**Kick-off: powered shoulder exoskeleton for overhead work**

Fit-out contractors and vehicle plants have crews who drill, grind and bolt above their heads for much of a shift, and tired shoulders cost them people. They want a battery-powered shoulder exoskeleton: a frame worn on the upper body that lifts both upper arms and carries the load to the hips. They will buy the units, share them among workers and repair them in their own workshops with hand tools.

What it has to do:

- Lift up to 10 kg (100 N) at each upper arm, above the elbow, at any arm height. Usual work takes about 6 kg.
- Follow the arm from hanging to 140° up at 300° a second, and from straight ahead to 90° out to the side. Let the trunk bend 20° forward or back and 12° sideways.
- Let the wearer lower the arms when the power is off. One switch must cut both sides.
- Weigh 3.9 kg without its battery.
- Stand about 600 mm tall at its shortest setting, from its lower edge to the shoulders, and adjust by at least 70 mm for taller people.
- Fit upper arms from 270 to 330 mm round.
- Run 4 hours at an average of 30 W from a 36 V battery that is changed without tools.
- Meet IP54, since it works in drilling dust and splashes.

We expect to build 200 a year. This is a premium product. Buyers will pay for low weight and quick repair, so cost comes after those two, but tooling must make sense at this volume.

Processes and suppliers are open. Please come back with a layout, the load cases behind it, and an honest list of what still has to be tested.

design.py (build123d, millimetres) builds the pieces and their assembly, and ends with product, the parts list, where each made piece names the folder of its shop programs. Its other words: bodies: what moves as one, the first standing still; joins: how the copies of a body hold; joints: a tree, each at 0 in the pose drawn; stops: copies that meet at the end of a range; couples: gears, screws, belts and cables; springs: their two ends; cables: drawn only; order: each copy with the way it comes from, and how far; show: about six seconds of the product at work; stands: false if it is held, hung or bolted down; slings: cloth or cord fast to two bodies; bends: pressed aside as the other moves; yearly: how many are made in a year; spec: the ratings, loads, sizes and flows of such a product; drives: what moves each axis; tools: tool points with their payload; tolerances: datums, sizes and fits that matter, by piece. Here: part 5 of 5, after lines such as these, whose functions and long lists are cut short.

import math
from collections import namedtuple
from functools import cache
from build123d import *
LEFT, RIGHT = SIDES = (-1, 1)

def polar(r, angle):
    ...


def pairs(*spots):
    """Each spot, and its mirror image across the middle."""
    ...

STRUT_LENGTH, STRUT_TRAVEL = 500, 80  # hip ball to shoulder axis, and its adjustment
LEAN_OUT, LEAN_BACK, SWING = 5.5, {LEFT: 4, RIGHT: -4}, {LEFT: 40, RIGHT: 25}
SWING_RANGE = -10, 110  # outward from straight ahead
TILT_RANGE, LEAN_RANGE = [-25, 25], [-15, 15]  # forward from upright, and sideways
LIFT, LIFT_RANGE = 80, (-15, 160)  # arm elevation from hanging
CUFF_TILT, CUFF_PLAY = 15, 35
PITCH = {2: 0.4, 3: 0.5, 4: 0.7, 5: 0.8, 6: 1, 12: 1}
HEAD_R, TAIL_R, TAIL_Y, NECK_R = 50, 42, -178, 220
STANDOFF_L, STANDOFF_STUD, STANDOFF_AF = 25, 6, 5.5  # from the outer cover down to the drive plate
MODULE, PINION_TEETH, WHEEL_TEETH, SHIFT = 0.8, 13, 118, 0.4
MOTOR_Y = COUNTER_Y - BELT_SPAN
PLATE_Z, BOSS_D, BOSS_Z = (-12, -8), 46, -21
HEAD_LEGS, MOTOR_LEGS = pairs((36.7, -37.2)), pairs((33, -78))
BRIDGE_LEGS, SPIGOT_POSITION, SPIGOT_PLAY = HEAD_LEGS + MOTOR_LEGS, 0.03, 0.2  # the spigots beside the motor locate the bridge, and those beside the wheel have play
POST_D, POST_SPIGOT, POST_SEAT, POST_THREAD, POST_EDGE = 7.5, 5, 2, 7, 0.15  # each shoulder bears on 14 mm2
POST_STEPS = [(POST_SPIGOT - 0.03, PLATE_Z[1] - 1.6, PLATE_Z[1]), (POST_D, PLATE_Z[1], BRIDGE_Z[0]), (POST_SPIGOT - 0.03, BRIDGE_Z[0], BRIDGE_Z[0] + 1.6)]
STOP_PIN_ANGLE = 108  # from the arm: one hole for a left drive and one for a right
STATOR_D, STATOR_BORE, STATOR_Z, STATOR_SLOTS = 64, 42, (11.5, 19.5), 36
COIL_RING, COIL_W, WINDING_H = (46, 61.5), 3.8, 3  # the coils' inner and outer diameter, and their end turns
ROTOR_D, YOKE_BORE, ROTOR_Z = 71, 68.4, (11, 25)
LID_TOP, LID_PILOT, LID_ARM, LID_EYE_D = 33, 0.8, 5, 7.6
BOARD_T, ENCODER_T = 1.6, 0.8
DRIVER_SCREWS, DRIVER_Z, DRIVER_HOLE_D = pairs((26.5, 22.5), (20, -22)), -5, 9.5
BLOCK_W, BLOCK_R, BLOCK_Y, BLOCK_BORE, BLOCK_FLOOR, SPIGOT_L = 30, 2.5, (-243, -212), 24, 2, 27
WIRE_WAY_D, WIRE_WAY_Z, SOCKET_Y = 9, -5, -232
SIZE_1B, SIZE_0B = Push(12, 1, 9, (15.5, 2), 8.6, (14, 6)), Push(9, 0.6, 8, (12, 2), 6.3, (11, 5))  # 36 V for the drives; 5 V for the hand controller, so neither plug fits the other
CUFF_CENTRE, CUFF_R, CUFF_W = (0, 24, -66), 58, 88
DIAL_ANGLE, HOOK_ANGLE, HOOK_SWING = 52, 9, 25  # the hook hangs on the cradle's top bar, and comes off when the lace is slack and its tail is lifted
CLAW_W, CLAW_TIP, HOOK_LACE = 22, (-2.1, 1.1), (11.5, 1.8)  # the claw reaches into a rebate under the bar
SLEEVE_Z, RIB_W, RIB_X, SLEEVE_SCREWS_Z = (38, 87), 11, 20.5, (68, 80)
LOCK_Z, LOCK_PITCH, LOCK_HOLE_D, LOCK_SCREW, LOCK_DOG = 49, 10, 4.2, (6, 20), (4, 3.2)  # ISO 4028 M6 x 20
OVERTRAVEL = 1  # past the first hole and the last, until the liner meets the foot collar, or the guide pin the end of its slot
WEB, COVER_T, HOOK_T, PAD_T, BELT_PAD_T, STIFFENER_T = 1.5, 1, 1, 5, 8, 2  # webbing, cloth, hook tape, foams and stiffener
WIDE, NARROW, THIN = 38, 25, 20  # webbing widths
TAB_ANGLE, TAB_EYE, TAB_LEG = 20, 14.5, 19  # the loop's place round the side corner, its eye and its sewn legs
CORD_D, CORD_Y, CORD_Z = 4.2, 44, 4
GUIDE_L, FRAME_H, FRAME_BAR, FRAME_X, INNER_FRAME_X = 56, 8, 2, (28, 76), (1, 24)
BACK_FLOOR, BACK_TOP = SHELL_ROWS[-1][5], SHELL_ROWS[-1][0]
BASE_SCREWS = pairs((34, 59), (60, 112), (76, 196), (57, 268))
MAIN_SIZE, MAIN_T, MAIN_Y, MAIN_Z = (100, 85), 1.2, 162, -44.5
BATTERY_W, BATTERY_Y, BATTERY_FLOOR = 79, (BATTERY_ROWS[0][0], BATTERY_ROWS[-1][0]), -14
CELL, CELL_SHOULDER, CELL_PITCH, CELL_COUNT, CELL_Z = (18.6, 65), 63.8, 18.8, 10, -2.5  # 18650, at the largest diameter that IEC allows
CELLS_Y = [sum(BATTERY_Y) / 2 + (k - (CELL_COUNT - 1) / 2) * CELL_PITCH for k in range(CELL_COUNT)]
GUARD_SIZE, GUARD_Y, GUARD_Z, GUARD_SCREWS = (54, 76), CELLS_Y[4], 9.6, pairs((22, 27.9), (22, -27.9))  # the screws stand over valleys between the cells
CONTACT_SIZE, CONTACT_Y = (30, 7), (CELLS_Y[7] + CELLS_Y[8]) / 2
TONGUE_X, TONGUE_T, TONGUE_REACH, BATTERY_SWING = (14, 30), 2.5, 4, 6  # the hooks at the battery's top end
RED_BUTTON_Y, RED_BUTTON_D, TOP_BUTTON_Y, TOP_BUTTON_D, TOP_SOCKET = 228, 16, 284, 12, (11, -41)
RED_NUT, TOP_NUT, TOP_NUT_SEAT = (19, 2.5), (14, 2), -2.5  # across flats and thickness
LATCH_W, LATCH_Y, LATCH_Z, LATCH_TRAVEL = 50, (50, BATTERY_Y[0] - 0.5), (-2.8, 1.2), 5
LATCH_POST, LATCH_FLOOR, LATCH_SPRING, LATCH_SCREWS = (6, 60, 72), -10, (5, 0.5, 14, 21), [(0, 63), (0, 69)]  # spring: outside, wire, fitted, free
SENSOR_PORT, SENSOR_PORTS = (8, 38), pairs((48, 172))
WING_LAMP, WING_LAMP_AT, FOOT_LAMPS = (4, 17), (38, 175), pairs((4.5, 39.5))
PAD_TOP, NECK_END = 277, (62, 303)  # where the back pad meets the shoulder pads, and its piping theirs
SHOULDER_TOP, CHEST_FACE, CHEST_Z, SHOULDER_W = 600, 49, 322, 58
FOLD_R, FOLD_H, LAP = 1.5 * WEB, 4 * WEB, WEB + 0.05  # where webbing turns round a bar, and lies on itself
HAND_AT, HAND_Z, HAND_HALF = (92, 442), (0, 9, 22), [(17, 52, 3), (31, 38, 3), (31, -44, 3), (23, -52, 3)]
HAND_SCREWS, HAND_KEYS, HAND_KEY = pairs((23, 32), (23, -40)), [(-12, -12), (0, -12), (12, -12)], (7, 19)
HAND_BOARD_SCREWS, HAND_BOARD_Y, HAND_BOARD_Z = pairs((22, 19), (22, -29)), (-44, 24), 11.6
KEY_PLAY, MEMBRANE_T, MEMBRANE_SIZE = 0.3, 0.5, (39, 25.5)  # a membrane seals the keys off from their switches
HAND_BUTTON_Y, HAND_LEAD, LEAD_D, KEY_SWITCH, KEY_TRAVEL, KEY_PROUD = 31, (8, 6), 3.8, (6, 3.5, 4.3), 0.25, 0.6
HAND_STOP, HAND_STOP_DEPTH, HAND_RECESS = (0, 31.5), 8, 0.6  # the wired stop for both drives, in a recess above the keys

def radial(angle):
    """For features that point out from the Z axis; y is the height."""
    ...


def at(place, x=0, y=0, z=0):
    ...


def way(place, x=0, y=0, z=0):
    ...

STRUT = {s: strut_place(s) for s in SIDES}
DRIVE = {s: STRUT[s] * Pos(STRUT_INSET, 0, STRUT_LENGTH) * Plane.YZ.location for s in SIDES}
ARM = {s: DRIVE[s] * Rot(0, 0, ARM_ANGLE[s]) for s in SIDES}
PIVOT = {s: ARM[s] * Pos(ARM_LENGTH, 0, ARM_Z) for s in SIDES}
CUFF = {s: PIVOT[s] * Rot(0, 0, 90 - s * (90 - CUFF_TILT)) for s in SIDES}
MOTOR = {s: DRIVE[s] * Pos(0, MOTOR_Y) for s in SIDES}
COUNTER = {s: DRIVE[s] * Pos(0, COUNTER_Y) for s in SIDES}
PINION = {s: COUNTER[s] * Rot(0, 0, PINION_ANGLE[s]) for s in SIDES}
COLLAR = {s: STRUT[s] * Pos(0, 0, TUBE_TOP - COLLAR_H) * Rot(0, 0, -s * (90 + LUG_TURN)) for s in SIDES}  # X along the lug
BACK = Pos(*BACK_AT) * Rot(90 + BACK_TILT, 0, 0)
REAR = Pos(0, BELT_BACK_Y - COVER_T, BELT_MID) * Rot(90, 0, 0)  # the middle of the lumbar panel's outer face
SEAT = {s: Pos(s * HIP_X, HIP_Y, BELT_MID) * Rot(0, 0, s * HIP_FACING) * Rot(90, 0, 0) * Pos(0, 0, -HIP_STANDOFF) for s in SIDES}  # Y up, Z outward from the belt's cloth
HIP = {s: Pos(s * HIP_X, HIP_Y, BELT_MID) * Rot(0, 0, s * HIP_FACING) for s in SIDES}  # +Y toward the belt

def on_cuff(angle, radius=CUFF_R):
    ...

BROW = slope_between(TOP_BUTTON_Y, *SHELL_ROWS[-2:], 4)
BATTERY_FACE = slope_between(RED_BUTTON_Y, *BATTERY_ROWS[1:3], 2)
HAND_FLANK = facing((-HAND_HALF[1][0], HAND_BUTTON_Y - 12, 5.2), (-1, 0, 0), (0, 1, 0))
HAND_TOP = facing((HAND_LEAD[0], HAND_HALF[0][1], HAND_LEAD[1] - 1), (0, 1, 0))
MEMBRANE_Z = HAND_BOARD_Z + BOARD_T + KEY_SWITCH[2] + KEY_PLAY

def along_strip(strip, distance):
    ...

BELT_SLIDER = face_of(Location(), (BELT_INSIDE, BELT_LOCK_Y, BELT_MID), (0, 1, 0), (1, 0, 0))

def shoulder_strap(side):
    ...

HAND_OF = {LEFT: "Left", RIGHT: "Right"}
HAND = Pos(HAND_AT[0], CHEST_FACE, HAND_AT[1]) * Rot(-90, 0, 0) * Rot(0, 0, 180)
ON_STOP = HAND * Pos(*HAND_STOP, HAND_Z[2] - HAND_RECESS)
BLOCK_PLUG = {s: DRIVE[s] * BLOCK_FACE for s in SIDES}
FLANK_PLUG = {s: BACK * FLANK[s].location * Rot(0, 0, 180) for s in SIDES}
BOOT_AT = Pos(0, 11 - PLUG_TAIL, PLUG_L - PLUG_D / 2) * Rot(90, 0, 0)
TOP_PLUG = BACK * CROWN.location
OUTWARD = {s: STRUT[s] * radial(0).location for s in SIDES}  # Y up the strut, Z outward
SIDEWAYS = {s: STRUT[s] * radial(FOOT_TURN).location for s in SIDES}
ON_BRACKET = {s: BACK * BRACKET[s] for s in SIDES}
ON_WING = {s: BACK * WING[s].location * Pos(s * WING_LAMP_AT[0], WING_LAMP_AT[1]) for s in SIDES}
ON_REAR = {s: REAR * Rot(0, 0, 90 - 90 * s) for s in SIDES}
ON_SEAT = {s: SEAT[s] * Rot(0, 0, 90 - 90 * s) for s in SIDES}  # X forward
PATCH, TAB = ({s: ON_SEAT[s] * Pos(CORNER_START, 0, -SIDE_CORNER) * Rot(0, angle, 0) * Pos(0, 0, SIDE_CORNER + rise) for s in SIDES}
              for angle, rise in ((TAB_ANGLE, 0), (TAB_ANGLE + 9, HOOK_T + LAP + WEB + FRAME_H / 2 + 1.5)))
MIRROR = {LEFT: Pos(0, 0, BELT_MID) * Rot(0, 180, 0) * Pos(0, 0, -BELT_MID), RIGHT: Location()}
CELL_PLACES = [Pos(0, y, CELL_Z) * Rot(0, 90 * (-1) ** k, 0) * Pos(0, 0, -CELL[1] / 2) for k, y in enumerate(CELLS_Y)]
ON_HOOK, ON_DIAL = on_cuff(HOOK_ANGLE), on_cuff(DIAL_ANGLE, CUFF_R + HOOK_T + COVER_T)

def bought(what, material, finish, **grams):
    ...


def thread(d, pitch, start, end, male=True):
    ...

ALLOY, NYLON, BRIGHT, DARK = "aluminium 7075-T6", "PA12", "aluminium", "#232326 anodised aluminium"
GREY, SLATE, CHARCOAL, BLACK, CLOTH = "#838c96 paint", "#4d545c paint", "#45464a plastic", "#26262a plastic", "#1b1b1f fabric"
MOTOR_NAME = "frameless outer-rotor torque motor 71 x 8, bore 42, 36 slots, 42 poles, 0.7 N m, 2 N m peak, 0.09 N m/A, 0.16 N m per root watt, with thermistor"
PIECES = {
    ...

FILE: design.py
    **bought("parallel key DIN 6885 A 3 x 3 x 8", "steel C45", "steel", Shaft_key=0.5),
    **bought("timing belt 3GT, 3 mm pitch, 9 wide, endless, 267 long, 89 teeth", "rubber", "black rubber", Timing_belt=5),
    **bought("timing pulley 3GT, 14 teeth, flanged, D-bore 6", "aluminium", BRIGHT, Small_pulley=3.5),
    **bought(MOTOR_NAME, "laminated steel and copper", "copper", Stator=120),
    **bought(MOTOR_NAME, "steel ring with neodymium magnets", "nickel", Rotor=54),
    **bought("self-adhesive closed-cell foam tape 6 x 1", "foam", CLOTH, Block_tape=0.1),
    **bought("sew-on hook tape 38 wide, cut 64 long", "nylon fabric", CLOTH, Hook_tape=0.9),
    **bought("sew-on hook tape 40 wide, cut 46 long", "nylon fabric", CLOTH, Cuff_tape=0.7),
    **bought("thermal gap pad 3 mm", "silicone", "grey rubber", Thermal_pad=4),
    **bought("male-female hexagon standoff M3 x 25 + 6, 5.5 across flats, aluminium", "aluminium", BRIGHT, Cover_standoff=1.8),
    **bought("dimpled washer for a 3 mm countersunk screw, flush, 12 x 0.5", "stainless steel", "steel", Panel_washer=0.45),
    **bought("plain spacer 6 x 3.2 x 3", "aluminium", BRIGHT, Board_spacer=0.2),
    **bought("carbon fibre tube 30 x 27, cut and drilled", "carbon fibre", "#303033 plastic", Strut_tube=41),
    **bought("carbon fibre box tube 30 x 15 x 1.5, cut and drilled", "carbon fibre", "#3a3a3d plastic", Arm_tube=27),
    **bought("dog-point set screw ISO 4028 M6 x 20", "stainless steel", "steel", Lock_screw=3.5),
    **bought("lace dial 28 mm with ratchet", "nylon", BLACK, Lace_dial=7),
    **bought("quick-release belt buckle for 38 mm webbing", "pom", BLACK, Belt_buckle_socket=6.4, Belt_buckle_plug=5.6),
    **bought("quick-release chest buckle for 25 mm webbing", "pom", BLACK, Chest_buckle_socket=3.4, Chest_buckle_plug=2.8),
    **bought("ladder lock clip 38 mm", "pom", BLACK, Belt_slider=4),
    **bought("ladder lock clip 25 mm", "pom", BLACK, Strap_slider=3),
    **bought("push-pull panel socket 1B, threaded barrel M12 x 1, keyed, 4 pins, 10 A", "brass", "chrome", Drive_socket=4.2),
    **bought("push-pull panel socket 0B, threaded barrel M9 x 0.6, keyed, 5 pins, 5 A", "brass", "chrome", Top_socket=2.6),
    **bought("slotted round lock nut M12x1, 15.5 x 2, brass", "brass", "chrome", Socket_ring=1.1),
    **bought("slotted round lock nut M9x0.6, 12 x 2, brass", "brass", "chrome", Top_ring=0.7),
    **bought("knurled threaded insert M9 x 0.6, outside 11, 5 long", "brass", "brass", Top_insert=1.3),
    **bought("knurled threaded insert M12 x 1, outside 14, 6 long", "brass", "brass", Socket_insert=2),
    **bought("push-pull elbow plug 1B, keyed, 4 pins, 10 A", "brass", "chrome", Elbow_plug=15),
    **bought("push-pull elbow plug 1B, keyed, 4 pins, 10 A", "TPU", "black rubber", Elbow_boot=0.6),
    **bought("push-pull straight plug 0B, keyed, 5 pins", "brass", "chrome", Top_plug=8),
    **bought("push-pull straight plug 0B, keyed, 5 pins", "TPU", "black rubber", Top_boot=0.6),
    **bought("spring-pin battery connector, 5 pins, 15 A", "nylon and gilt brass", BLACK, Spring_contact=3),
    **bought("battery contact strip, 5 pads, 15 A", "gilt copper on laminate", "gold", Pack_contact=2),
    **bought("magnetic pogo connector, 5 pins", "nylon and gilt brass", BLACK, Sensor_port=3),
    **bought("nickel-plated steel strip 8 x 0.2", "steel", "nickel", Cell_link=0.4),
    **bought("nickel-plated steel strip 7 x 0.2", "steel", "nickel", Cell_tab=0.2),
    **bought("self-adhesive fish-paper ring for 18650, 18 x 9 x 0.2", "card", "#3f6f5a plastic", Cell_ring=0.05),
    **bought("self-adhesive fish paper 60 x 0.2, one turn", "card", "#3f6f5a plastic", Cell_sleeve=0.7),
    **bought("self-adhesive fish paper 17 x 0.3", "card", "#3f6f5a plastic", End_sheet=1),
    **bought("self-adhesive vent membrane 8 mm, IP67", "expanded PTFE", "white plastic", Vent_patch=0.01),
    **bought("LED light bar 4 x 17, green, 5 V 20 mA", "epoxy", "#8df0b4 plastic", Wing_lamp=0.5),
    **bought("LED light bar 6 x 3, green, 5 V 10 mA", "epoxy", "#c9f7dc plastic", Foot_lamp=0.2),
    **bought("light pipe 3 mm", "PC", "clear", Lamp_lens=0.06),
    **bought("sealed push button 12 mm, 24 V 0.1 A", "stainless steel", "chrome", Top_button=4),
    **bought("sealed push button 12 mm, 24 V 0.1 A", "PC", "#c8d2ff plastic", Top_button_face=0.3),
    **bought("sealed latching push switch 12 mm, normally closed, 24 V 0.1 A", "stainless steel", "chrome", Stop_button=4),
    **bought("sealed latching push switch 12 mm, normally closed, 24 V 0.1 A", "PC", "#d23a32 plastic", Stop_button_face=0.3),
    **bought("sealed latching push switch 16 mm, 48 V 1 A", "stainless steel", "chrome", Power_button=9),
    **bought("sealed latching push switch 16 mm, 48 V 1 A", "PC", "#d23a32 plastic", Power_button_face=0.5),
    **bought("thin panel nut M16x1, hexagon 19, 2.5 thick, brass", "brass", "nickel", Power_button_nut=2.3),
    **bought("thin panel nut M12x0.75, hexagon 14, 2 thick, brass", "brass", "nickel", Top_button_nut=1, Stop_button_nut=1),
    **bought("sealed side push button 12 x 5, 12 V 50 mA", "PC", "#1f8fd0 plastic", Side_button=1),
    **bought("tactile switch 6 x 6 x 4.3, surface mount, 5 N", "nylon and tinned brass", BLACK, Key_switch=0.25, Key_switch_button=0.03),
    **bought("cable grommet 3.8 x 5.5", "rubber", "black rubber", Lead_grommet=0.3),
    **bought("cable tie 2.5 x 100, nylon, 80 N", "pa66", BLACK, Lead_tie=0.3),
}
PIECES["Timing belt"]["flexible"] = PIECES["Wave washer"]["flexible"] = PIECES["Lead tie"]["flexible"] = True
PIECES["Lock screw"]["threads"] = thread(LOCK_SCREW[0], 1, [0, 0, LOCK_DOG[1]], [0, 0, LOCK_SCREW[1]])
PIECES["Cover standoff"]["threads"] = thread(3, PITCH[3], [0, 0, 0], [0, 0, -STANDOFF_STUD]) + thread(3, PITCH[3], [0, 0, STANDOFF_L], [0, 0, STANDOFF_L - STANDOFF_STUD], male=False)
for size, names in ((SIZE_1B, ("Drive socket", "Socket ring", "Socket insert")), (SIZE_0B, ("Top socket", "Top ring", "Top insert"))):
    for name, start, end in zip(names, (size.ring[1], size.ring[1], 0), (-size.length, 0, -size.insert[1])):
        PIECES[name]["threads"] = thread(size.thread, size.pitch, [0, 0, start], [0, 0, end], male=name == names[0])
PIECES["Power button"]["threads"] = thread(RED_BUTTON_D, 1, [0, 0, 0], [0, 0, -10])
PIECES["Power button nut"]["threads"] = thread(RED_BUTTON_D, 1, [0, 0, 0], [0, 0, RED_NUT[1]], male=False)
PIECES["Top button"]["threads"] = thread(TOP_BUTTON_D, 0.75, [0, 0, 0], [0, 0, -8])
PIECES["Top button nut"]["threads"] = thread(TOP_BUTTON_D, 0.75, [0, 0, 0], [0, 0, TOP_NUT[1]], male=False)
PIECES["Stop button"]["threads"] = thread(TOP_BUTTON_D, 0.75, [0, 0, 0], [0, 0, -7])
PIECES["Stop button nut"]["threads"] = thread(TOP_BUTTON_D, 0.75, [0, 0, 0], [0, 0, TOP_NUT[1]], male=False)

# Copies on each side, where there are more than one
PER_SIDE = {"Cord guide": 2, "Socket screw": 4, "Socket cap screw": 4, "Sleeve screw": 2, "Collar screw": 2, "Collar clamp screw": 2, "Tang dowel": 2, "Tang screw": 4, "Counter bearing outer": 2,
            "Counter bearing inner": 2, "Stop pad": 2, "Post screw": 5, "Wheel screw": 5, "Motor screw": 4, "Rotor bearing outer": 2,
            "Rotor bearing inner": 2, "Motor lid screw": 4, "Encoder board": 2, "Output encoder screw": 2, "Rotor encoder screw": 2, "Board spacer": 4, "Driver screw": 4,
            "Cover screw": 4, "Cover insert": 4, "Cover standoff": 4, "Cap screw": 5, "Anchor screw": 2, "Blanking screw": 2, "Anchor clamp screw": 3, "Flange screw": 6, "Arm screw": 2, "Bracket screw": 3,
            "Head screw": 2, "Thrust washer": 2, "Drive socket": 2, "Socket ring": 2, "Elbow plug": 2, "Elbow boot": 2, "Strap slider": 3, "Lock loop": 3}


def of(side, names):
    """That side's copies of the pieces named; "Stop pad:1" is the side's first stop pad, and a name with a number is itself."""
    found = []
    for name in names.split(", "):
        piece, _, only = name.partition(":")
        count = PER_SIDE.get(piece, 1)
        first = count * (side == RIGHT)
        if piece.startswith("~"):
            found.append(f"{HAND_OF[side]} {piece[1:]}-1")
        else:
            found += [piece] if "-" in piece else [f"{piece}-{first + k}" for k in ([int(only)] if only else range(1, count + 1))]
    return found


def all_of(piece, count):
    return [f"{piece}-{k + 1}" for k in range(count)]


def joined(side, how, *couples):
    return [[a, b, how] for first, second in couples for a in of(side, first) for b in of(side, second)]


def link(side, name):
    return f"{HAND_OF[side].lower()} {name}"


def side_bodies(s):
    return {link(s, name): of(s, pieces) for name, pieces in {
        "leg": "Ball stud, Foot collar, Stud screw, Foot pin, Inner tube, Tube plug, Plug pin",
        "strut": "Liner, Sleeve, Sleeve screw, Guide pin, Strut tube, Strut collar, Collar screw, Collar clamp, Collar clamp screw, Strut block, Strut bung, Tang dowel, Tang screw, Drive plate, Output seal, "
                 "Main bearing outer, Top bearing outer, Counter bearing outer, Boss gasket, Block tape, Block guard, Stop pad, Post, Post screw, Bridge, Timing belt, Motor housing, Motor screw, "
                 "Stator, Rotor bearing outer, Motor lid, Motor lid screw, Encoder board, Output encoder screw, Rotor encoder screw, Thermal pad, Board spacer, Driver board, "
                 "Driver screw, Inner cover, Cover gasket, Outer cover, Cover insert, Cover standoff, Cover screw, Tail washer, Tail screw, Cap gasket, Round cap, Cap screw, Strap anchor, Anchor screw, Blanking screw, "
                 "Anchor clamp, Anchor clamp screw, Head screw, Crown screw, Drive socket:1, Socket ring:1, Elbow plug:1, Elbow boot:1",
        "knob": "Lock screw, Knob",
        "arm": "Output hub, Main bearing inner, Top bearing inner, Stop pin, Output wheel, Wheel dowel, Wheel screw, Output magnet, Arm lever, Flange dowel, Flange screw, Arm tube, "
               "End fitting, Arm screw, Wave washer, Pivot disc, Pivot screw",
        "countershaft": "Countershaft, Shaft key, Large pulley, Counter bearing inner",
        "rotor": "Rotor shaft, Rotor, Small pulley, Rotor bearing inner, Rotor magnet",
        "cuff": "Cuff cradle, Pivot bush, Thrust washer, Cuff band, Cuff pad, Cuff loop, Cuff tape, Cuff flap, Lace hook, Lace dial"}.items()}


BELT_BUCKLES, CHEST_BUCKLES = ({LEFT: f"{name} buckle socket-1", RIGHT: f"{name} buckle plug-1"} for name in ("Belt", "Chest"))
CHEST_STRAPS = {LEFT: "Chest webbing-1", RIGHT: "Chest strap-1"}
LOCKS = [("Belt slider", "Belt loop", "Front webbing"), *((f"Strap slider:{k}", f"Lock loop:{k}", strap) for k, strap in enumerate(("~lifter strap", "~side strap", "Lumbar strap"), 1))]


def side_joins(s):
    return [
        *joined(s, "press", ("Main bearing outer, Output seal, Counter bearing outer:1, Tang dowel", "Drive plate"), ("Top bearing outer, Counter bearing outer:2", "Bridge"),
                ("Main bearing inner, Wheel dowel, Flange dowel", "Output hub"), ("Counter bearing inner:1", "Countershaft"), ("Rotor bearing inner:1", "Rotor shaft"),
                ("Rotor bearing outer:1", "Motor housing"), ("Rotor bearing outer:2", "Motor lid"), ("Plug pin", "Inner tube"), ("Foot pin", "Foot collar"), ("Guide pin", "Sleeve"), ("Strut bung", "Strut block")),
        *joined(s, "press", ("Cover insert", "Outer cover")),  # melted in with a hot tip
        *joined(s, "glue", ("Stator", "Motor housing"), ("Rotor, Rotor magnet", "Rotor shaft"), ("Output magnet, Stop pin", "Output hub"),
                ("Arm lever, End fitting", "Arm tube"), ("Strut block, Strut collar, Sleeve", "Strut tube"), ("Foot collar, Foot pin", "Inner tube"), ("Lock screw", "Knob"), ("Block tape, Block guard", "Strut block"),
                ("Thermal pad, Stop pad", "Drive plate"), ("Cover gasket", "Inner cover"), ("Pivot bush, Thrust washer", "Cuff cradle"),
                ("Wing lamp, Foot lamp, Sensor port, Socket insert", "Back shell-1"), ("Cuff pad", "Cuff band"), ("~shoulder pad", "~shoulder strap"),
                ("Belt pad", "Belt cover")),
        # medium retaining compound, which lets go under hand tools
        *joined(s, "glue", ("Top bearing inner", "Output hub"), ("Counter bearing inner:2, Large pulley", "Countershaft"), ("Rotor bearing inner:2, Small pulley", "Rotor shaft")),
        *joined(s, "snap", ("Elbow plug:1", "Drive socket:1"), ("Elbow plug:2", "Drive socket:2")),
        *joined(s, "sew", ("Cord guide, Rear webbing-1, Belt loop, ~side strap", "Belt cover"), ("Inner frame, Outer frame", "Belt panel-1"), ("Tab loop", "Hook tape"),
                ("Lace dial, Cuff tape", "Cuff flap"), ("Cuff loop", "Cuff band"),
                (f"Back panel-1, Lock loop:1, Lock loop:2, {CHEST_STRAPS[s]}", "~shoulder strap"), ("Lock loop:3", "Back panel-1"), ("Lumbar strap", "Lumbar mesh-1"),
                ("Front webbing", BELT_BUCKLES[s]), *[(lock, loop) for lock, loop, _ in LOCKS]),
        *joined(s, "sew", ("Cuff loop", "Cuff cradle"), ("~lifter strap", "Strap bracket")),  # each passes through a slot, and is sewn shut round its bar
        *joined(s, "sew", ("~cross strap", "Foot clip-1")),  # through the holes in the hook's back
        *joined(s, "sew", ("Hook tape", "Belt cover"), ("Cuff tape", "Cuff band")),  # each sticks anywhere on the cloth's loop face
        *joined(s, "clamp", *[(lock, strap) for lock, _, strap in LOCKS])]


def joint(name, kind, on, moves, place, axis, **more):
    return {"name": name, "type": kind, "on": on, "moves": moves, "at": list(place.position), "axis": list(way(place, *axis)), **more}


UNLOCKED, UNSCREWED = 4 * 360, 9 * 360  # the dog point has left its hole; the screw has left the sleeve
CUFF_RANGE = [-CUFF_PLAY - CUFF_TILT, CUFF_PLAY - CUFF_TILT]


def at_side(s, swing=70, back=4):
    """An arm comes down beside the chest, not in front of it."""
    return {link(s, "hip.turn"): s * (SWING[s] - swing), link(s, "hip.tilt"): LEAN_BACK[s] - back}


def side_joints(s):
    leg, strut, knob, arm, counter, rotor, cuff = side_bodies(s)
    return [
        # the wearer's body moves the ball, and the tie and cross straps keep the strut upright
        joint(link(s, "hip"), "ball", "frame", leg, STRUT[s], (0, 0, 1), holds_by="load",
              range={"tilt": [LEAN_BACK[s] + end for end in TILT_RANGE], "lean": LEAN_RANGE, "turn": sorted(s * (SWING[s] - end) for end in SWING_RANGE)}),
        joint(link(s, "length"), "slide", leg, strut, STRUT[s] * Pos(0, 0, LOCK_Z), (0, 0, 1), range=[-OVERTRAVEL, STRUT_TRAVEL + OVERTRAVEL], after={link(s, "lock"): UNLOCKED}, holds_by=of(s, "Lock screw, Inner tube")),
        joint(link(s, "lock"), "screw", strut, knob, OUTWARD[s] * Pos(0, LOCK_Z, RIB_X), (0, 0, 1), pitch=PITCH[6], range=[0, UNSCREWED], comes_out=True),
        joint(link(s, "shoulder"), "hinge", strut, arm, DRIVE[s], (0, 0, s), range=[limit - LIFT for limit in LIFT_RANGE], after=at_side(s)),
        joint(counter, "hinge", strut, counter, COUNTER[s], (0, 0, s)),
        joint(rotor, "hinge", strut, rotor, MOTOR[s] * Pos(0, 0, ROTOR_Z[0]), (0, 0, s)),
        joint(cuff, "hinge", arm, cuff, PIVOT[s], (0, 0, s), range=CUFF_RANGE, holds_by=of(s, "Wave washer, Cuff cradle"))]


# ---- Cables
# 36 V rail (42 V charged): ten 18650 cells, 3.4 Ah, 15 A at most, through the guard board's fuse and switch transistors, which the red button turns on and off,
#   the spring contact, the main board's 15 A fuse and a 7 A fuse for each coiled cable (2 x 0.75 mm2, 5 A peak). The red button lies in the
#   discharge transistor's gate lead, and so cuts both drives. Nine cell taps and a thermistor go to the guard board.
# 5 V and 3.3 V rails: a step-down converter (0.5 A) and a regulator on the main board. 12 V and 3.3 V likewise on each driver board.
# Each motor: three leads (7 A peak) and its thermistor to its driver board. Each encoder: six cores to that board. No holding brake: without power a relay on that board closes the motor's leads through resistors, and the arms sink.
# CAN, with a crystal at each node: main board to both drivers in the coiled cables, and with 5 V in the orange lead to the hand controller.
# That lead's fifth core brings the 5 V back through the stop button's closed contact. It holds on the main board's transistor that feeds both coiled cables, and no program takes part.
# Top button and lamps: thin pairs to the main board; each sensor port: five cores, with a switched, current-limited 5 V and a bus of its own. The side button: a pair to the hand board.
# The pack is charged off the frame, at its contacts.
X, Y, Z, MX, MY, MZ = (1, 0, 0), (0, 1, 0), (0, 0, 1), (-1, 0, 0), (0, -1, 0), (0, 0, -1)
ORANGE, SHEATH = "#f47a1c rubber", "black rubber"
PAIR = (-0.6, "red rubber"), (0.6, SHEATH)
DRIVER_PHASES, DRIVER_THERMISTOR, DRIVER_ENCODERS = [(14.6 * k, 24.2) for k in (-1, 0, 1)], (-26.5, 0.5), pairs((26.5, 11))
DRIVER_SUPPLY, DRIVER_BUS = pairs((2.5, -22)), (10.5, -22.5)
MAIN_BATTERY, MAIN_DRIVES, MAIN_HAND, MAIN_BUTTON = (0, 33), pairs((42, -18)), (24, 35), (-24, 35)
MAIN_PORTS, MAIN_LAMPS, MAIN_FOOT_LAMPS = pairs((42, 4)), pairs((42, 22)), pairs((8, -36))
GUARD_CELLS, GUARD_PACK, GUARD_BUTTON, GUARD_SENSE = [(-12, -33), (-12, 33)], [(4, 33), (13, 33)], (0, 23), (-1, -33)
GUARD_TAPS = [((-1) ** k * 23.5, 4 * k - 14) for k in range(CELL_COUNT - 1)]
ENCODER_PADS, HAND_PADS, HAND_BUTTON_PADS = (0, -9), (HAND_LEAD[0], 19), (-12, 19)


def stops(body, place, *points):
    return [[body, list(at(place, *point)), list(way(place, *direction).normalized())] for point, direction in points]


def cable(d, finish, *lists):
    return {"d": d, "finish": finish, "through": [stop for points in lists for stop in points]}


def coiled_cable(s):
    strut, turns, radius = link(s, "strut"), 13, 6.5
    start, end = at(BACK, s * 101, 80, -20), at(DRIVE[s], -s * 24, -272, 17)
    axis = Plane(start, x_dir=(end - start).cross(Vector(Z)), z_dir=end - start).location
    rise = (end - start).length / turns
    coil = [stops("frame" if k < 2 * turns else strut, axis, ((*polar(radius, 90 * k), rise * k / 4), (*polar(math.tau * radius, 90 * k + 90), rise))) for k in range(4 * turns + 1)]
    return cable(LEAD_D, SHEATH, stops("frame", FLANK_PLUG[s] * BOOT_AT, ((0, 0, 0), Z), ((0, 0, 20), Z)), *coil,
                 stops(strut, BLOCK_PLUG[s] * BOOT_AT, ((-s * 8, 0, 33), (s, 0, 0)), ((0, 0, 20), MZ), ((0, 0, 0), MZ)))


def drive_cables(s):
    strut, drive, top = link(s, "strut"), DRIVE[s], DRIVER_Z + BOARD_T
    lead_z, stator_y = STATOR_Z[0] - WINDING_H, MOTOR_Y - sum(COIL_RING) / 4

    def pad(spot):
        return (spot[0], TAIL_Y + spot[1], top), MZ

    def wire(d, finish, *points):
        return cable(d, finish, stops(strut, drive, *points))

    return [
        *[wire(1.6, colour, ((x / 3, stator_y, lead_z), (0, -0.5, -1)), ((0.7 * x, stator_y - 6, 4), (x / 20, -1, -0.4)), pad((x, y))) for (x, y), colour in zip(DRIVER_PHASES, ("yellow rubber", "green rubber", "blue rubber"))],
        wire(1, "white rubber", ((-9.2, stator_y + 1, lead_z), (0, -1, -0.5)), ((-10, stator_y - 9, 7), (-0.2, -1, 0)), ((-20, TAIL_Y + 12, 11), (-0.5, -1, 0)),
             ((DRIVER_THERMISTOR[0], TAIL_Y + DRIVER_THERMISTOR[1], 4), MZ), pad(DRIVER_THERMISTOR)),
        wire(1.8, "grey rubber", ((0, ENCODER_PADS[1], 24.3), (1, -0.4, 0)), ((12, -22, 25), (0.3, -1, 0)), ((14, -60, 26.5), (0, -1, 0.2)), ((15, -85, LID_TOP + 1.4), (0, -1, 0.05)),
             ((15, MOTOR_Y, LID_TOP + 1.4), MY), ((18, -151, LID_TOP + 1), (0.2, -1, -0.15)), ((23, -166, 20), (0.2, -0.7, -1)), pad(DRIVER_ENCODERS[1])),
        wire(1.6, "grey rubber", ((0, MOTOR_Y + ENCODER_PADS[1], LID_TOP + ENCODER_T + 0.9), (-1, -0.5, 0)), ((-14, MOTOR_Y - 24, LID_TOP + 1.4), (-0.4, -1, 0)), ((-18, -151, LID_TOP + 1), (-0.2, -1, -0.3)),
             ((-23, -166, 20), (-0.2, -0.7, -1)), pad(DRIVER_ENCODERS[0])),
        *[wire(d, colour, ((x, SOCKET_Y + 2, -6 - d / 2), Y), ((x, BLOCK_Y[1], WIRE_WAY_Z + rise), (0, 1, 0.3)), ((end[0], TAIL_Y + end[1] - 6, 5), (0, 1, 0.3)), pad(end))
          for d, colour, x, rise, end in [(1.7, "red rubber", -2, 0, DRIVER_SUPPLY[0]), (1.7, SHEATH, 0, 0, DRIVER_SUPPLY[1]), (1.4, "grey rubber", 2, 1, DRIVER_BUS)]]]


def back_wire(d, finish, start, *points, to):
    """From a fitting to its place on the main board."""
    return cable(d, finish, start, stops("frame", BACK, *points, ((to[0], MAIN_Y + to[1], MAIN_Z + MAIN_T), MZ)))


def behind(place, depth, x=0):
    return stops("frame", place, ((x, 0, -depth), MZ))


def back_pair(place, depth, *points, to):
    """The two leads of a lamp or button."""
    return [back_wire(0.9, colour, behind(place, depth, 2 * dx), *[((x + dx, y - dx, z), heading) for (x, y, z), heading in points], to=(to[0] + dx, to[1] - dx)) for dx, colour in PAIR]


def back_cables(s):
    k = s == RIGHT
    return [back_wire(3.2, SHEATH, behind(FLANK_PLUG[s], SIZE_1B.length), ((s * 58, 146, -26), (-s, -0.1, -0.2)), to=MAIN_DRIVES[k]),
            back_wire(2, "grey rubber", behind(BACK * Pos(*SENSOR_PORTS[k]), 5), to=MAIN_PORTS[k]),
            *back_pair(ON_WING[s], 4, ((s * 62, 180, -30), (-s, 0.1, 0)), to=MAIN_LAMPS[k]),
            *back_pair(BACK * Pos(*FOOT_LAMPS[k]), 3.5, ((s * 4.5, 40.5, -14), (0, 0.3, -1)), ((s * 5, 49, -20), (0, 1, -0.2)), ((s * 7, 100, -24), Y), to=MAIN_FOOT_LAMPS[k])]


def battery_wire(d, finish, *points, to):
    return cable(d, finish, stops("battery", BACK, *points, ((to[0], GUARD_Y + to[1], GUARD_Z + BOARD_T), MZ)))


def tap_wire(k):
    """From the link between two cells to the guard board, which watches and balances each cell."""
    side, y, land = (-1) ** k, CELLS_Y[k] + CELL_PITCH / 2, GUARD_Y + GUARD_TAPS[k][1]
    toward = math.copysign(1, land - y)
    along = [((side * 26.2, spot, 13.5 + k % 3), (0, toward, 0)) for spot in (y + toward * 8, land - toward * 6)] if abs(land - y) > 20 else []
    return battery_wire(0.8, "white rubber", ((side * (CELL[1] / 2 - 0.25), y, CELL_Z + 4), Z), ((side * 29.5, y, 12.4), (-side, 0, 0.5)), *along, to=GUARD_TAPS[k])


def belt_cords(s):
    """Knotted in the panel's inner frame, it runs through the half's guides, and both ways through the loop to the pull tab: tape stuck further forward draws the half toward the spine."""
    rear, seat, half = ON_REAR[s], ON_SEAT[s], GUIDE_L / 2
    near, far, z = WEB / 2 + CORD_D / 2 - TAB_EYE, WEB / 2 + 1.5 * CORD_D - TAB_EYE, HOOK_T + (WEB + FOLD_H) / 2
    down, down_again = (stops("frame", PATCH[s], ((above, THIN / 2, z), MY), ((below, -THIN / 2, z), MY)) for above, below in ((near, far), (far, near)))
    out = stops("frame", rear, ((INNER_FRAME_X[0] + 12, CORD_Y, CORD_Z), X), ((FRAME_X[0] + 30, CORD_Y, CORD_Z), X)) + stops("frame", seat, ((-half, CORD_Y, CORD_Z), X), ((half + 2, CORD_Y, CORD_Z), X))
    back = stops("frame", seat, ((half + 2, -CORD_Y, CORD_Z), MX), ((-half, -CORD_Y, CORD_Z), MX)) + stops("frame", rear, ((FRAME_X[0] + 30, -CORD_Y, CORD_Z), MX), ((INNER_FRAME_X[0] + 12, -CORD_Y, CORD_Z), MX))
    return [cable(CORD_D, ORANGE, out, down, stops("frame", TAB[s], ((-6, -27, -1), X), ((0, -20, 0), Y), ((0, 20, 0), Y), ((-6, 27, -1), MX)), down_again, back),
            cable(CORD_D, ORANGE, stops("frame", rear, *[((INNER_FRAME_X[0] + 6, y, CORD_Z + 0.3), MY) for y in (CORD_Y - 4, 4 - CORD_Y)]))]


def piping(s):
    """The cord that binds the back pad's edge."""
    z = BACK_FLOOR - 3
    return cable(5, ORANGE, stops("frame", BACK, ((s * 82, 125, z), (s * 0.22, 1, 0)), ((s * 101, 169, z), (s * 0.7, 1, 0)), ((s * 126, 220, z), (s * 0.37, 1, 0)), ((s * 136.5, 278, z), Y)))


def shoulder_piping(s):
    """The neck's binding runs on over the shoulder, along the strap's inner edge."""
    strip = shoulder_strap(s)
    marks = [(sum(run[0] for run in strip.runs[:k + 1]), strip.runs[k][2 + (s == LEFT)]) for k in range(4)]
    middles = [tuple((a + b) / 2 for a, b in zip(*marks[k:k + 2])) for k in (0, 2)]
    return cable(5, ORANGE, stops("frame", BACK, ((s * NECK_END[0], NECK_END[1], BACK_FLOOR - 5), (0, 1, -0.3))),
                 *[stops("frame", strip.place * along_strip(strip, distance), ((0, -2, edge - s * 2.6), X)) for distance, edge in sorted(marks[1:] + middles)])


def cuff_lace(s):
    """From the dial on the flap, through the hook on the cradle, and back: winding it in draws the band's end further over its tongue."""
    cuff, hook, dial, (y, z) = link(s, "cuff"), CUFF[s] * ON_HOOK, CUFF[s] * ON_DIAL, HOOK_LACE
    return cable(1.2, "grey rubber", stops(cuff, dial, ((11.8, 0, 3), (0.3, -1, 0))), stops(cuff, hook, ((18.5, y + 6, z), MY), ((14, y, z), MX), ((-14, y, z), MX), ((-18.5, y + 6, z), Y)),
                 stops(cuff, dial, ((-11.8, 0, 3), (0.3, 1, 0))))


CABLES = [
    *[line for s in SIDES for line in (coiled_cable(s), *drive_cables(s), *back_cables(s), *belt_cords(s), piping(s), shoulder_piping(s), cuff_lace(s))],
    cable(5, ORANGE, stops("frame", BACK, *[((x, y, BACK_FLOOR - 5), direction) for x, y, direction in [(-NECK_END[0], NECK_END[1], X), (-44, 295, (1, -0.5, 0)), (-22, 287, X), (22, 287, X), (44, 295, (1, 0.5, 0)), (*NECK_END, X)]])),
    cable(LEAD_D, ORANGE, stops("frame", TOP_PLUG, ((0, 0, 25), Z), ((0, 0, 45), Z)),
          stops("frame", Location(), ((40, -205, SHOULDER_TOP + 8), (0.6, 1, 0)), ((76, -120, SHOULDER_TOP + 4), (0.1, 1, 0)), ((80, -50, SHOULDER_TOP + 3), Y), ((83, 24, SHOULDER_TOP - 26), (0, 1, -1))),
          stops("frame", HAND * HAND_TOP.location, ((0, 0, 12), MZ), ((0, 0, -6), MZ)), stops("frame", HAND, ((*HAND_PADS, HAND_BOARD_Z), (0, -1, 0.6)))),
    *[cable(0.9, colour, behind(HAND * HAND_FLANK.location, 6, 2 * dx), stops("frame", HAND, ((HAND_BUTTON_PADS[0] + 2 * dx, HAND_BUTTON_PADS[1], HAND_BOARD_Z), Z))) for dx, colour in PAIR],
    *[cable(0.9, colour, behind(ON_STOP, HAND_STOP_DEPTH, 2 * dx), stops("frame", HAND, ((2 * dx, 25, 7.5), MY), ((2 * dx, 17, HAND_BOARD_Z), Z))) for dx, colour in PAIR],
    *[back_wire(2.2, colour, behind(BACK * Pos(x, CONTACT_Y, BATTERY_FLOOR), 6.4), ((x, 218, -30), MY), to=(x, MAIN_BATTERY[1])) for x, colour in ((-3, "red rubber"), (3, SHEATH))],
    back_wire(2.4, "grey rubber", behind(TOP_PLUG, SIZE_0B.length), ((20, 220, -30), MY), to=MAIN_HAND),
    *back_pair(BACK * BROW.location, 10, ((-10, 255, -32), (-0.4, -1, 0)), ((-22, 215, -30), MY), to=MAIN_BUTTON),
    battery_wire(2, SHEATH, ((-32.3, CELLS_Y[0], 7.8), (1, 1, 0.1)), ((-18, 116, 14), (0.3, 1, 0.1)), to=GUARD_CELLS[0]),
    battery_wire(2, "red rubber", ((-32.3, CELLS_Y[-1], 7.8), (1, -0.6, 0.3)), ((-18, 235, 16), MY), ((-13, 212, 18), MY), to=GUARD_CELLS[1]),
    *[battery_wire(2, colour, ((33.3, CONTACT_Y + y, GUARD_Z + 1), (-1, -0.3, 0.3)), ((15 - 2.5 * y, 216, 18), (-0.5, -1, 0)), to=spot) for y, colour, spot in zip((1.5, -1.5), ("red rubber", SHEATH), GUARD_PACK)],
    *[tap_wire(k) for k in range(CELL_COUNT - 1)],
    *[battery_wire(0.9, colour, ((2 * dx, RED_BUTTON_Y - 1, 10), MY), ((2 * dx - 3, 208, 17), (-0.2, -1, 0.1)), ((2 * dx - 9, 160, 19), MY), ((0, 150 + 2 * dx, 18.5), X), ((6 - 2 * dx, 162, 19), Y),
                   ((2 - 2 * dx, 184, 19.5), (-0.3, 1, 0)), to=(GUARD_BUTTON[0] - dx, GUARD_BUTTON[1])) for dx, colour in PAIR],  # long enough to plug in with the case lying beside
    battery_wire(1.2, "white rubber", ((0, CELLS_Y[1], CELL_Z + CELL[0] / 2 + 0.6), Y), ((0, 126, 15), Y), to=GUARD_SENSE),  # thermistor
]


# ---- Order of assembly
def put(names, place=None, direction=Z, travel=120):
    return {"put": names, "from": list(way(place, *direction).normalized()), "travel": travel} if place else {"put": names}


def laid(names, how="threaded"):
    return {"put": names, "in_place": how}


def threaded_on(side, piece, strap):
    return {"put": of(side, piece), "along": of(side, strap)[0]}


def fit(side, place, *steps):
    """Steps (pieces, direction, travel), or a name alone for the piece that is held; "@" marks a group."""
    def copies(names):
        return ["@" + link(side, names[1:])] if names.startswith("@") else of(side, names)

    return [put(copies(names), place, *move) if move else put(copies(names)) for names, *move in steps]


def group(side, name, *lists):
    return {"group": link(side, name), "steps": [step for steps in lists for step in steps]}

def drive_order(s):
    d, outward, hook = DRIVE[s], OUTWARD[s], CUFF[s] * ON_HOOK
    return [
        group(s, "rotor", fit(s, d, ("Rotor shaft",), ("Rotor", MZ), ("Rotor magnet", Z))),
        group(s, "motor lid", fit(s, d, ("Motor lid",), ("Rotor bearing outer:2, Rotor bearing inner:2", MZ))),
        group(s, "bridge", fit(s, d, ("Bridge",), ("Top bearing outer, Top bearing inner", MZ), ("Counter bearing outer:2, Counter bearing inner:2", MZ))),
        group(s, "motor", fit(s, d, ("Motor housing",), ("Rotor bearing outer:1, Rotor bearing inner:1", Z), ("Stator", Z), ("@rotor", Z), ("Small pulley", MZ),
                              ("@motor lid", Z), ("Motor lid screw", Z), ("Encoder board:2", Z), ("Rotor encoder screw", Z)), [laid(of(s, "Timing belt"), "wound")]),
        group(s, "countershaft", fit(s, PINION[s], ("Countershaft",), ("Shaft key", X), ("Large pulley", MZ))),
        group(s, "output", fit(s, d, ("Output hub",), ("Wheel dowel", Z), ("Flange dowel", MZ), ("Output magnet", Z)),
              fit(s, ARM[s] * radial(s * STOP_PIN_ANGLE).location, ("Stop pin", Z)), fit(s, d, ("Output wheel", Z), ("Wheel screw", Z))),
        group(s, "leg", fit(s, outward, ("Inner tube",), ("Tube plug", Y), ("Plug pin", Z), ("Liner", MY, 200), ("Sleeve", MY, 200), ("Foot collar", MY),
                            ("Strut tube", Y, 200), ("Sleeve screw", Z), ("Guide pin", MZ), ("Lock screw", Z), ("Knob", Z), ("Strut collar", Y), ("Collar screw", Z)), fit(s, SIDEWAYS[s], ("Foot pin", Z))),
        group(s, "cradle", fit(s, d, ("Cuff cradle",), ("Pivot bush", MZ), ("Thrust washer:1", Z), ("Thrust washer:2", MZ, 30)),
              [{"put": of(s, "Lace hook"), "turn": {"at": list(at(hook, 0, *CLAW_TIP)), "axis": list(way(hook, *X)), "angle": HOOK_SWING}, "path": [list(way(hook, 0, -2)), list(way(hook, 0, 0, 30))]}]),
        group(s, "cover", fit(s, d, ("Outer cover",), ("Cover insert", MZ), ("Cover standoff", MZ))),
        group(s, "arm", fit(s, ARM[s], ("Arm lever",), ("Arm tube", X), ("End fitting", X), ("Arm screw", Z))),
        group(s, "drive",
              fit(s, d, ("Drive plate",), ("Main bearing outer, Main bearing inner", Z), ("Counter bearing outer:1, Counter bearing inner:1", Z),
                  ("Stop pad", Z), ("Tang dowel", Z), ("@countershaft", Z), ("@motor", Z),  # the belt slips over the large pulley, which has no flange
                  ("Motor screw", MZ), ("@output", Z), ("Output seal", MZ), ("Post", Z), ("@bridge", Z),  # the seal follows the hub, which is pressed in with its bearing's inner ring backed
                  ("Post screw", MZ), ("Encoder board:1", Z), ("Output encoder screw", Z), ("Strut block", MZ), ("Tang screw", Z), ("Block guard", MY), ("Drive socket:1", Z), ("Socket ring:1", Z), ("Thermal pad", Z),
                  ("Board spacer", Z), ("Driver board", Z), ("Driver screw", Z), ("Boss gasket", MZ)), [laid(of(s, "Block tape"), "wound")],
              fit(s, d, ("Inner cover", MZ), ("Crown screw", MZ), ("Blanking screw", MZ), ("Strap anchor", MZ), ("Anchor screw", MZ), ("Cover gasket", Z),
                  ("@cover", Z), ("Cover screw", MZ), ("Tail washer", Z), ("Tail screw", Z), ("Head screw", Z), ("Cap gasket", Z), ("Round cap", Z), ("Cap screw", Z), ("Strut bung", MY), ("@leg", MY),
                  ("@arm", MZ), ("Flange screw", MZ), ("@cradle", MZ), ("Wave washer", MZ, 30), ("Pivot disc", MZ, 30), ("Pivot screw", MZ, 30)),
              [laid(of(s, "Cuff loop")), *[laid(of(s, f"Cuff {layer}"), "wound") for layer in ("band", "pad", "tape", "flap")]], fit(s, CUFF[s] * ON_DIAL, ("Lace dial", Z, 40))),
        group(s, "hip", fit(s, HIP[s], ("Hip socket",), ("Ball stud", Z), ("Socket cap", Z), ("Socket cap screw", Z)))]


def lock_order(s, number):
    lock, loop, strap = LOCKS[number]
    sewn_on = fit(s, MIRROR[s] * BELT_SLIDER, (loop, X)) if loop == "Belt loop" else [laid(of(s, loop))]
    return [*sewn_on, threaded_on(s, lock, loop), laid(of(s, strap))]


def wear_order(s):
    lug = (0, s, 0)
    return [*fit(s, STRUT[s], ("@drive", Z, 14)), *fit(s, SIDEWAYS[s], ("Stud screw", Z, 20)),
            laid(of(s, "~tie strap")), *fit(s, DRIVE[s], ("Anchor clamp", MZ, 10), ("Anchor clamp screw", MZ, 15)), *fit(s, ON_BRACKET[s], ("Strap bracket", Z), ("Bracket screw", Z)),
            laid(of(s, "~cross strap")), *fit(s, COLLAR[s], ("Collar clamp", lug, 20), ("Collar clamp screw", lug, 20)),
            *lock_order(s, 1),
            *fit(s, BLOCK_PLUG[s], ("Elbow plug:1, Elbow boot:1", Z, 30)), *fit(s, FLANK_PLUG[s], ("Elbow plug:2, Elbow boot:2", Z, 20))]


KEYS = {f"{colour} key": [f"{colour.title()} key-1"] for colour in ("blue", "green", "red")}
SWITCHES = {f"{key} switch": [f"Key switch button-{k}"] for k, key in enumerate(KEYS, 1)}
BATTERY_HINGE = BACK * Pos(0, BATTERY_Y[1] + TONGUE_REACH, BATTERY_FLOOR)
BATTERY = ["Battery case-1", "Battery gasket-1", "Battery lid-1", *all_of("Battery screw", 6), *all_of("Cell", CELL_COUNT), *all_of("Cell link", CELL_COUNT - 1), *all_of("Cell tab", 2), "Pack contact-1",
           *all_of("Cell ring", CELL_COUNT), *all_of("Cell sleeve", CELL_COUNT // 2), *all_of("End sheet", 2), "Vent patch-1", "Board carrier-1",
           "Guard board-1", *all_of("Guard board screw", 4), "Power button-1", "Power button face-1", "Power button nut-1"]
ORDER = [
    *drive_order(LEFT), *drive_order(RIGHT),
    *[{"group": f"cell {k}", "steps": [put([f"Cell-{k}"]), put([f"Cell ring-{k}"], BACK * place), *[put([f"Cell sleeve-{(k + 1) // 2}"], BACK * place)] * (k % 2)]} for k, place in enumerate(CELL_PLACES, 1)],
    # the pack is wired in the open, with the guard board face up on the cells, and only the red button's lead is plugged in as the case goes on
    {"group": "cells", "steps": [put(["Battery lid-1"]), put(["Pack contact-1", "Vent patch-1"], BACK), *[put([f"@cell {k + 1}"], BACK) for k in range(CELL_COUNT)],
                                 put(all_of("Cell link", CELL_COUNT - 1)[::2], BACK, X), put(all_of("Cell link", CELL_COUNT - 1)[1::2] + all_of("Cell tab", 2), BACK, MX),
                                 put(["Board carrier-1"], BACK), put(["Guard board-1"], BACK), put(all_of("Guard board screw", 4), BACK), put(all_of("End sheet", 2), BACK), put(["Battery gasket-1"], BACK)]},
    {"group": "battery", "steps": [put(["Battery case-1"]), put(["Power button-1", "Power button face-1"], BACK * BATTERY_FACE.location), put(["Power button nut-1"], BACK * BATTERY_FACE.location, MZ),
                                   put(["@cells"], BACK, MZ), put(all_of("Battery screw", 6), BACK, MZ)]},
    {"group": "base", "steps": [put(["Back base-1"]), put(["Main board-1"], BACK), put(all_of("Main board screw", 4), BACK), *[put([f"Top {name}-1"], TOP_PLUG) for name in ("insert", "socket", "ring")]]},
    {"group": "controller", "steps": [
        put(["Back shell-1"]), put(["Spring contact-1"], BACK), put(all_of("Sensor port", 2) + all_of("Foot lamp", 2), BACK), put(["Top button-1", "Top button face-1"], BACK * BROW.location),
        put(["Top button nut-1"], BACK * BROW.location, MZ),
        *[step for s in SIDES for step in (*fit(s, ON_WING[s], ("Wing lamp", Z)), *fit(s, FLANK_PLUG[s], ("Socket insert", Z), ("Drive socket:2", Z), ("Socket ring:2", Z)), *fit(s, ON_BRACKET[s], ("Battery guide", Z), ("Guide screw", MZ)))],
        {"put": ["@battery"], "turn": {"at": list(BATTERY_HINGE.position), "axis": [-1, 0, 0], "angle": BATTERY_SWING - 0.5},
         "path": [list(way(BACK, 0, -5, 0.5)), list(way(BACK, 0, 0, 80))]},
        put(["Latch-1"], BACK), put(["Latch spring-1"], BACK, MZ), put(["Latch keeper-1"], BACK, MZ), put(all_of("Latch screw", 2), BACK, MZ),
        {"put": ["Well patch-1"], "path": [list(way(BACK, 0, 0, -3)), list(way(BACK, 0, 10, 0)), list(way(BACK, 0, 0, -60))]},
        put(["Back gasket-1"], BACK, MZ), put(["@base"], BACK, MZ), put(all_of("Base screw", len(BASE_SCREWS)), BACK, MZ), put(["Foot clip-1"], BACK, MZ), put(all_of("Clip screw", 2), BACK, MZ)]},
    {"group": "hand board", "steps": [put(["Hand board-1"]), *[put([f"Key switch-{k}", f"Key switch button-{k}"], HAND) for k in (1, 2, 3)]]},
    {"group": "hand back", "steps": [put(["Hand back-1"]), put(["Side button-1"], HAND * HAND_FLANK.location), put(["Lead grommet-1"], HAND * HAND_TOP.location), laid(["Lead tie-1"], "tied")]},
    {"group": "hand controller", "steps": [put(["Hand front-1"]), put(all_of("Lamp lens", 9), HAND), put(["Stop button-1", "Stop button face-1"], HAND), put(["Stop button nut-1"], HAND, MZ), put(["Blue key-1", "Green key-1", "Red key-1"], HAND, MZ), put(["Key membrane-1"], HAND, MZ),
                                           put(["@hand board"], HAND, MZ), put(all_of("Hand board screw", 4), HAND, MZ), put(["Hand gasket-1"], HAND, MZ), put(["@hand back"], HAND, MZ),
                                           put(all_of("Hand screw", 4), HAND, MZ)]},
    put(["Belt panel-1"]), put(all_of("Inner frame", 2), REAR), put(all_of("Outer frame", 2), REAR), put(["Lumbar pad-1"], REAR, MZ), laid(all_of("Belt cover", 2), "wound"), laid(["Rear webbing-1"]),
    *[step for s in SIDES for step in (*fit(s, SEAT[s], ("Belt stiffener", MZ), ("Cord guide", Z), ("@hip", Z), ("Socket screw", MZ)), *fit(s, PATCH[s], ("Hook tape", Z), ("Tab loop", Z), ("Pull tab", Z)),
                                       *lock_order(s, 0), threaded_on(s, BELT_BUCKLES[s], "Front webbing"))],
    put(["Lumbar mesh-1"], REAR, Z, 200), laid(all_of("Lumbar strap", 2)),
    *[step for s in SIDES for step in (threaded_on(s, "Strap slider:3", "Lumbar strap"), laid(of(s, "Lock loop:3")))], put(["Back panel-1"], BACK), put(["@controller"], BACK),
    put(all_of("Panel washer", 4), BACK, MZ, 30), put(all_of("Panel screw", 4), BACK, MZ, 30),
    *[step for s in SIDES for step in (laid(of(s, "~shoulder strap"), "wound"), laid(of(s, "~shoulder pad"), "wound"), *lock_order(s, 2),
                                       laid([CHEST_STRAPS[s]]), threaded_on(s, CHEST_BUCKLES[s], CHEST_STRAPS[s]))],
    laid(all_of("Belt pad", 2), "wound"), put(["Back pad-1"], BACK, MZ, 30), put(["@hand controller"], HAND),
    *[step for s in SIDES for step in wear_order(s)], put(["Top plug-1", "Top boot-1"], TOP_PLUG)]


def arms(lift, cuff=0, **more):
    return {**{link(s, "shoulder"): lift - LIFT for s in SIDES}, **{link(s, "cuff"): cuff for s in SIDES}, **more}


def hips(motion, angle):
    return {link(s, f"hip.{motion}"): s * angle for s in SIDES}


product = {
    "name": "Powered shoulder exoskeleton",
    "yearly": 200,
    "pieces": PIECES,
    "bodies": {"frame": ["Belt panel-1"], **side_bodies(LEFT), **side_bodies(RIGHT), "battery": BATTERY, "latch": ["Latch-1", "Latch keeper-1", *all_of("Latch screw", 2)], **KEYS, **SWITCHES},
    "joins": [*side_joins(LEFT), *side_joins(RIGHT),
              *joined(LEFT, "sew", ("Lumbar mesh-1", "Belt panel-1"), ("Left cross strap-1", "Right cross strap-1"), ("Chest webbing-1", "Chest buckle socket-1")), ["Chest buckle plug-1", "Chest strap-1", "clamp"],
              ["Hand back-1", "Right shoulder strap-1", "sew"], ["Back pad-1", "Back panel-1", "sew"],  # hook-and-loop tape, so that they come off
              *joined(LEFT, "glue", ("Lumbar pad-1", "Belt panel-1"), ("Spring contact-1, Well patch-1", "Back shell-1"), ("Top insert-1", "Back base-1"),
                      ("Pack contact-1", "Battery lid-1"), ("Side button-1, Lead grommet-1", "Hand back-1"), ("Key membrane-1", "Hand front-1")),
              *[[lens, "Hand front-1", "glue"] for lens in all_of("Lamp lens", 9)],
              *[[switch, "Hand board-1", "solder"] for switch in all_of("Key switch", 3)],
              *[[cell, ring, "glue"] for cell, ring in zip(all_of("Cell", CELL_COUNT), all_of("Cell ring", CELL_COUNT))],
              *[[cell, sleeve, "glue"] for cell, sleeve in zip(all_of("Cell", CELL_COUNT)[::2], all_of("Cell sleeve", CELL_COUNT // 2))],
              *[[cell, "Battery lid-1", "glue"] for cell in all_of("Cell", CELL_COUNT)[1::2] + all_of("Cell sleeve", CELL_COUNT // 2)],
              *joined(LEFT, "glue", ("Board carrier-1", "Cell-4, Cell sleeve-3, Cell-6"), ("End sheet-1", "Cell link-4"), ("End sheet-2", "Cell link-5"), ("Vent patch-1, Battery gasket-1", "Battery lid-1"),
                      ("Back gasket-1", "Back shell-1"), ("Hand gasket-1", "Hand back-1")),
              *[[f"Cell link-{k}", f"Cell-{k + next_one}", "weld"] for k in range(1, CELL_COUNT) for next_one in (0, 1)],
              ["Cell tab-1", "Cell-1", "weld"], ["Cell tab-2", f"Cell-{CELL_COUNT}", "weld"], ["Top plug-1", "Top socket-1", "snap"]],
    "joints": [*side_joints(LEFT), *side_joints(RIGHT),
               *[joint(key, "slide", "frame", key, HAND * Pos(*spot, HAND_Z[2]), MZ, range=[0, KEY_PLAY + KEY_TRAVEL], holds_by="hand") for key, spot in zip(KEYS, HAND_KEYS)],
               *[joint(name, "slide", "frame", name, HAND * Pos(*spot, MEMBRANE_Z - 1), MZ, range=[0, KEY_TRAVEL], holds_by=[*SWITCHES[name], switch])
                 for name, spot, switch in zip(SWITCHES, HAND_KEYS, all_of("Key switch", 3))],
               joint("latch", "slide", "frame", "latch", BACK * Pos(0, LATCH_POST[1], 0), MY, range=[0, LATCH_TRAVEL]),
               # the battery tips about its hooks, and is then drawn down and out
               joint("battery", "hinge", "frame", "battery", BATTERY_HINGE, MX, range=[0, BATTERY_SWING], after={"latch": LATCH_TRAVEL}, holds_by=["Latch-1", "Battery case-1"])],
    "stops": [*[{"joint": link(s, name), "at": end, "between": of(s, pieces)} for s in SIDES for name, end, pieces in (
                  ("length", -OVERTRAVEL, "Liner, Foot collar"), ("length", STRUT_TRAVEL + OVERTRAVEL, "Guide pin, Inner tube"), ("lock", 0, "Lock screw, Inner tube"), *(("cuff", end, "Cuff cradle, End fitting") for end in CUFF_RANGE))],
              *[{"joint": key, "at": 0, "between": [cap, "Hand front-1"]} for key, (cap,) in KEYS.items()],
              *[{"joint": "latch", "at": end, "between": ["Latch-1", "Back shell-1"]} for end in (0, LATCH_TRAVEL)],
              *[{"joint": "battery", "at": end, "between": ["Battery lid-1", "Back shell-1"]} for end in (0, BATTERY_SWING)]],
    "couples": [couple for s in SIDES for couple in (
        {"follows": link(s, "countershaft"), "drive": link(s, "shoulder"), "ratio": -WHEEL_TEETH / PINION_TEETH, "between": of(s, "Countershaft, Output wheel")},
        {"follows": link(s, "rotor"), "drive": link(s, "countershaft"), "between": of(s, "Small pulley, Large pulley"), "belt": of(s, "Timing belt")[0]})],
    "slings": [[name, "frame", link(s, "strut")] for s in SIDES for name in of(s, "~tie strap, ~cross strap")],
    "bends": [["Key membrane-1", cap] for cap, in KEYS.values()],
    "springs": [{"copy": "Latch spring-1", "from": ["frame", list(at(BACK, 0, LATCH_POST[1] - LATCH_SPRING[2], LATCH_FLOOR + 2.8))], "to": ["latch", list(at(BACK, 0, LATCH_POST[1], LATCH_FLOOR + 2.8))]}],
    # 0.5 N m without end in the closed covers, and 0.62 N m at the driver's 7 A limit, through 46.7 to 1 at 94%
    "drives": [{"joint": link(s, "shoulder"), "by": of(s, "Stator, Rotor"), "rated": 21.9, "peak": 27, "speed": 300, "brake": False} for s in SIDES],
    "tools": [{"on": of(s, "Cuff cradle")[0], "at": list(at(CUFF[s], *CUFF_CENTRE)), "payload_kg": 10} for s in SIDES],
    # the bridge's two locating spigots, and their seats in the plate, are finished in one set-up with the bearing seats
    "tolerances": {piece: {"features": [{"at": [x, y, PLATE_Z[1] - POST_SEAT / 2], "d": d, "position": SPIGOT_POSITION} for x, y in MOTOR_LEGS]}
                   for piece, d in (("Bridge", POST_STEPS[0][0]), ("Drive plate", POST_SPIGOT))},
    "cables": CABLES,
    "order": ORDER,
    "show": [{"move": arms(LIFT, **at_side(LEFT), **at_side(RIGHT)), "seconds": 0.6}, {"move": arms(10, -10), "seconds": 1}, {"light": True, "seconds": 0.3},
             {"move": arms(100, 0), "seconds": 1.1}, {"move": arms(150, 10, **hips("turn", 0), **hips("tilt", 0)), "seconds": 1},
             {"move": arms(115, 0, **hips("turn", 12)), "seconds": 0.8}, {"move": arms(100, 0, **hips("turn", 0), **hips("tilt", 2)), "seconds": 0.7},
             {"move": arms(LIFT, 0, **hips("tilt", 0)), "seconds": 0.6}],
    "stands": False,  # it is worn
    "spec": {"grams": 3900, "size": [None, None, 600], "volts": 36, "watts": 30, "ip": 54, "run_hours": 4,
             "loads": [{"on": of(s, "Cuff cradle")[0], "newtons": 100, "way": MZ, "at": list(at(CUFF[s] * on_cuff(-85)))} for s in SIDES]},
}
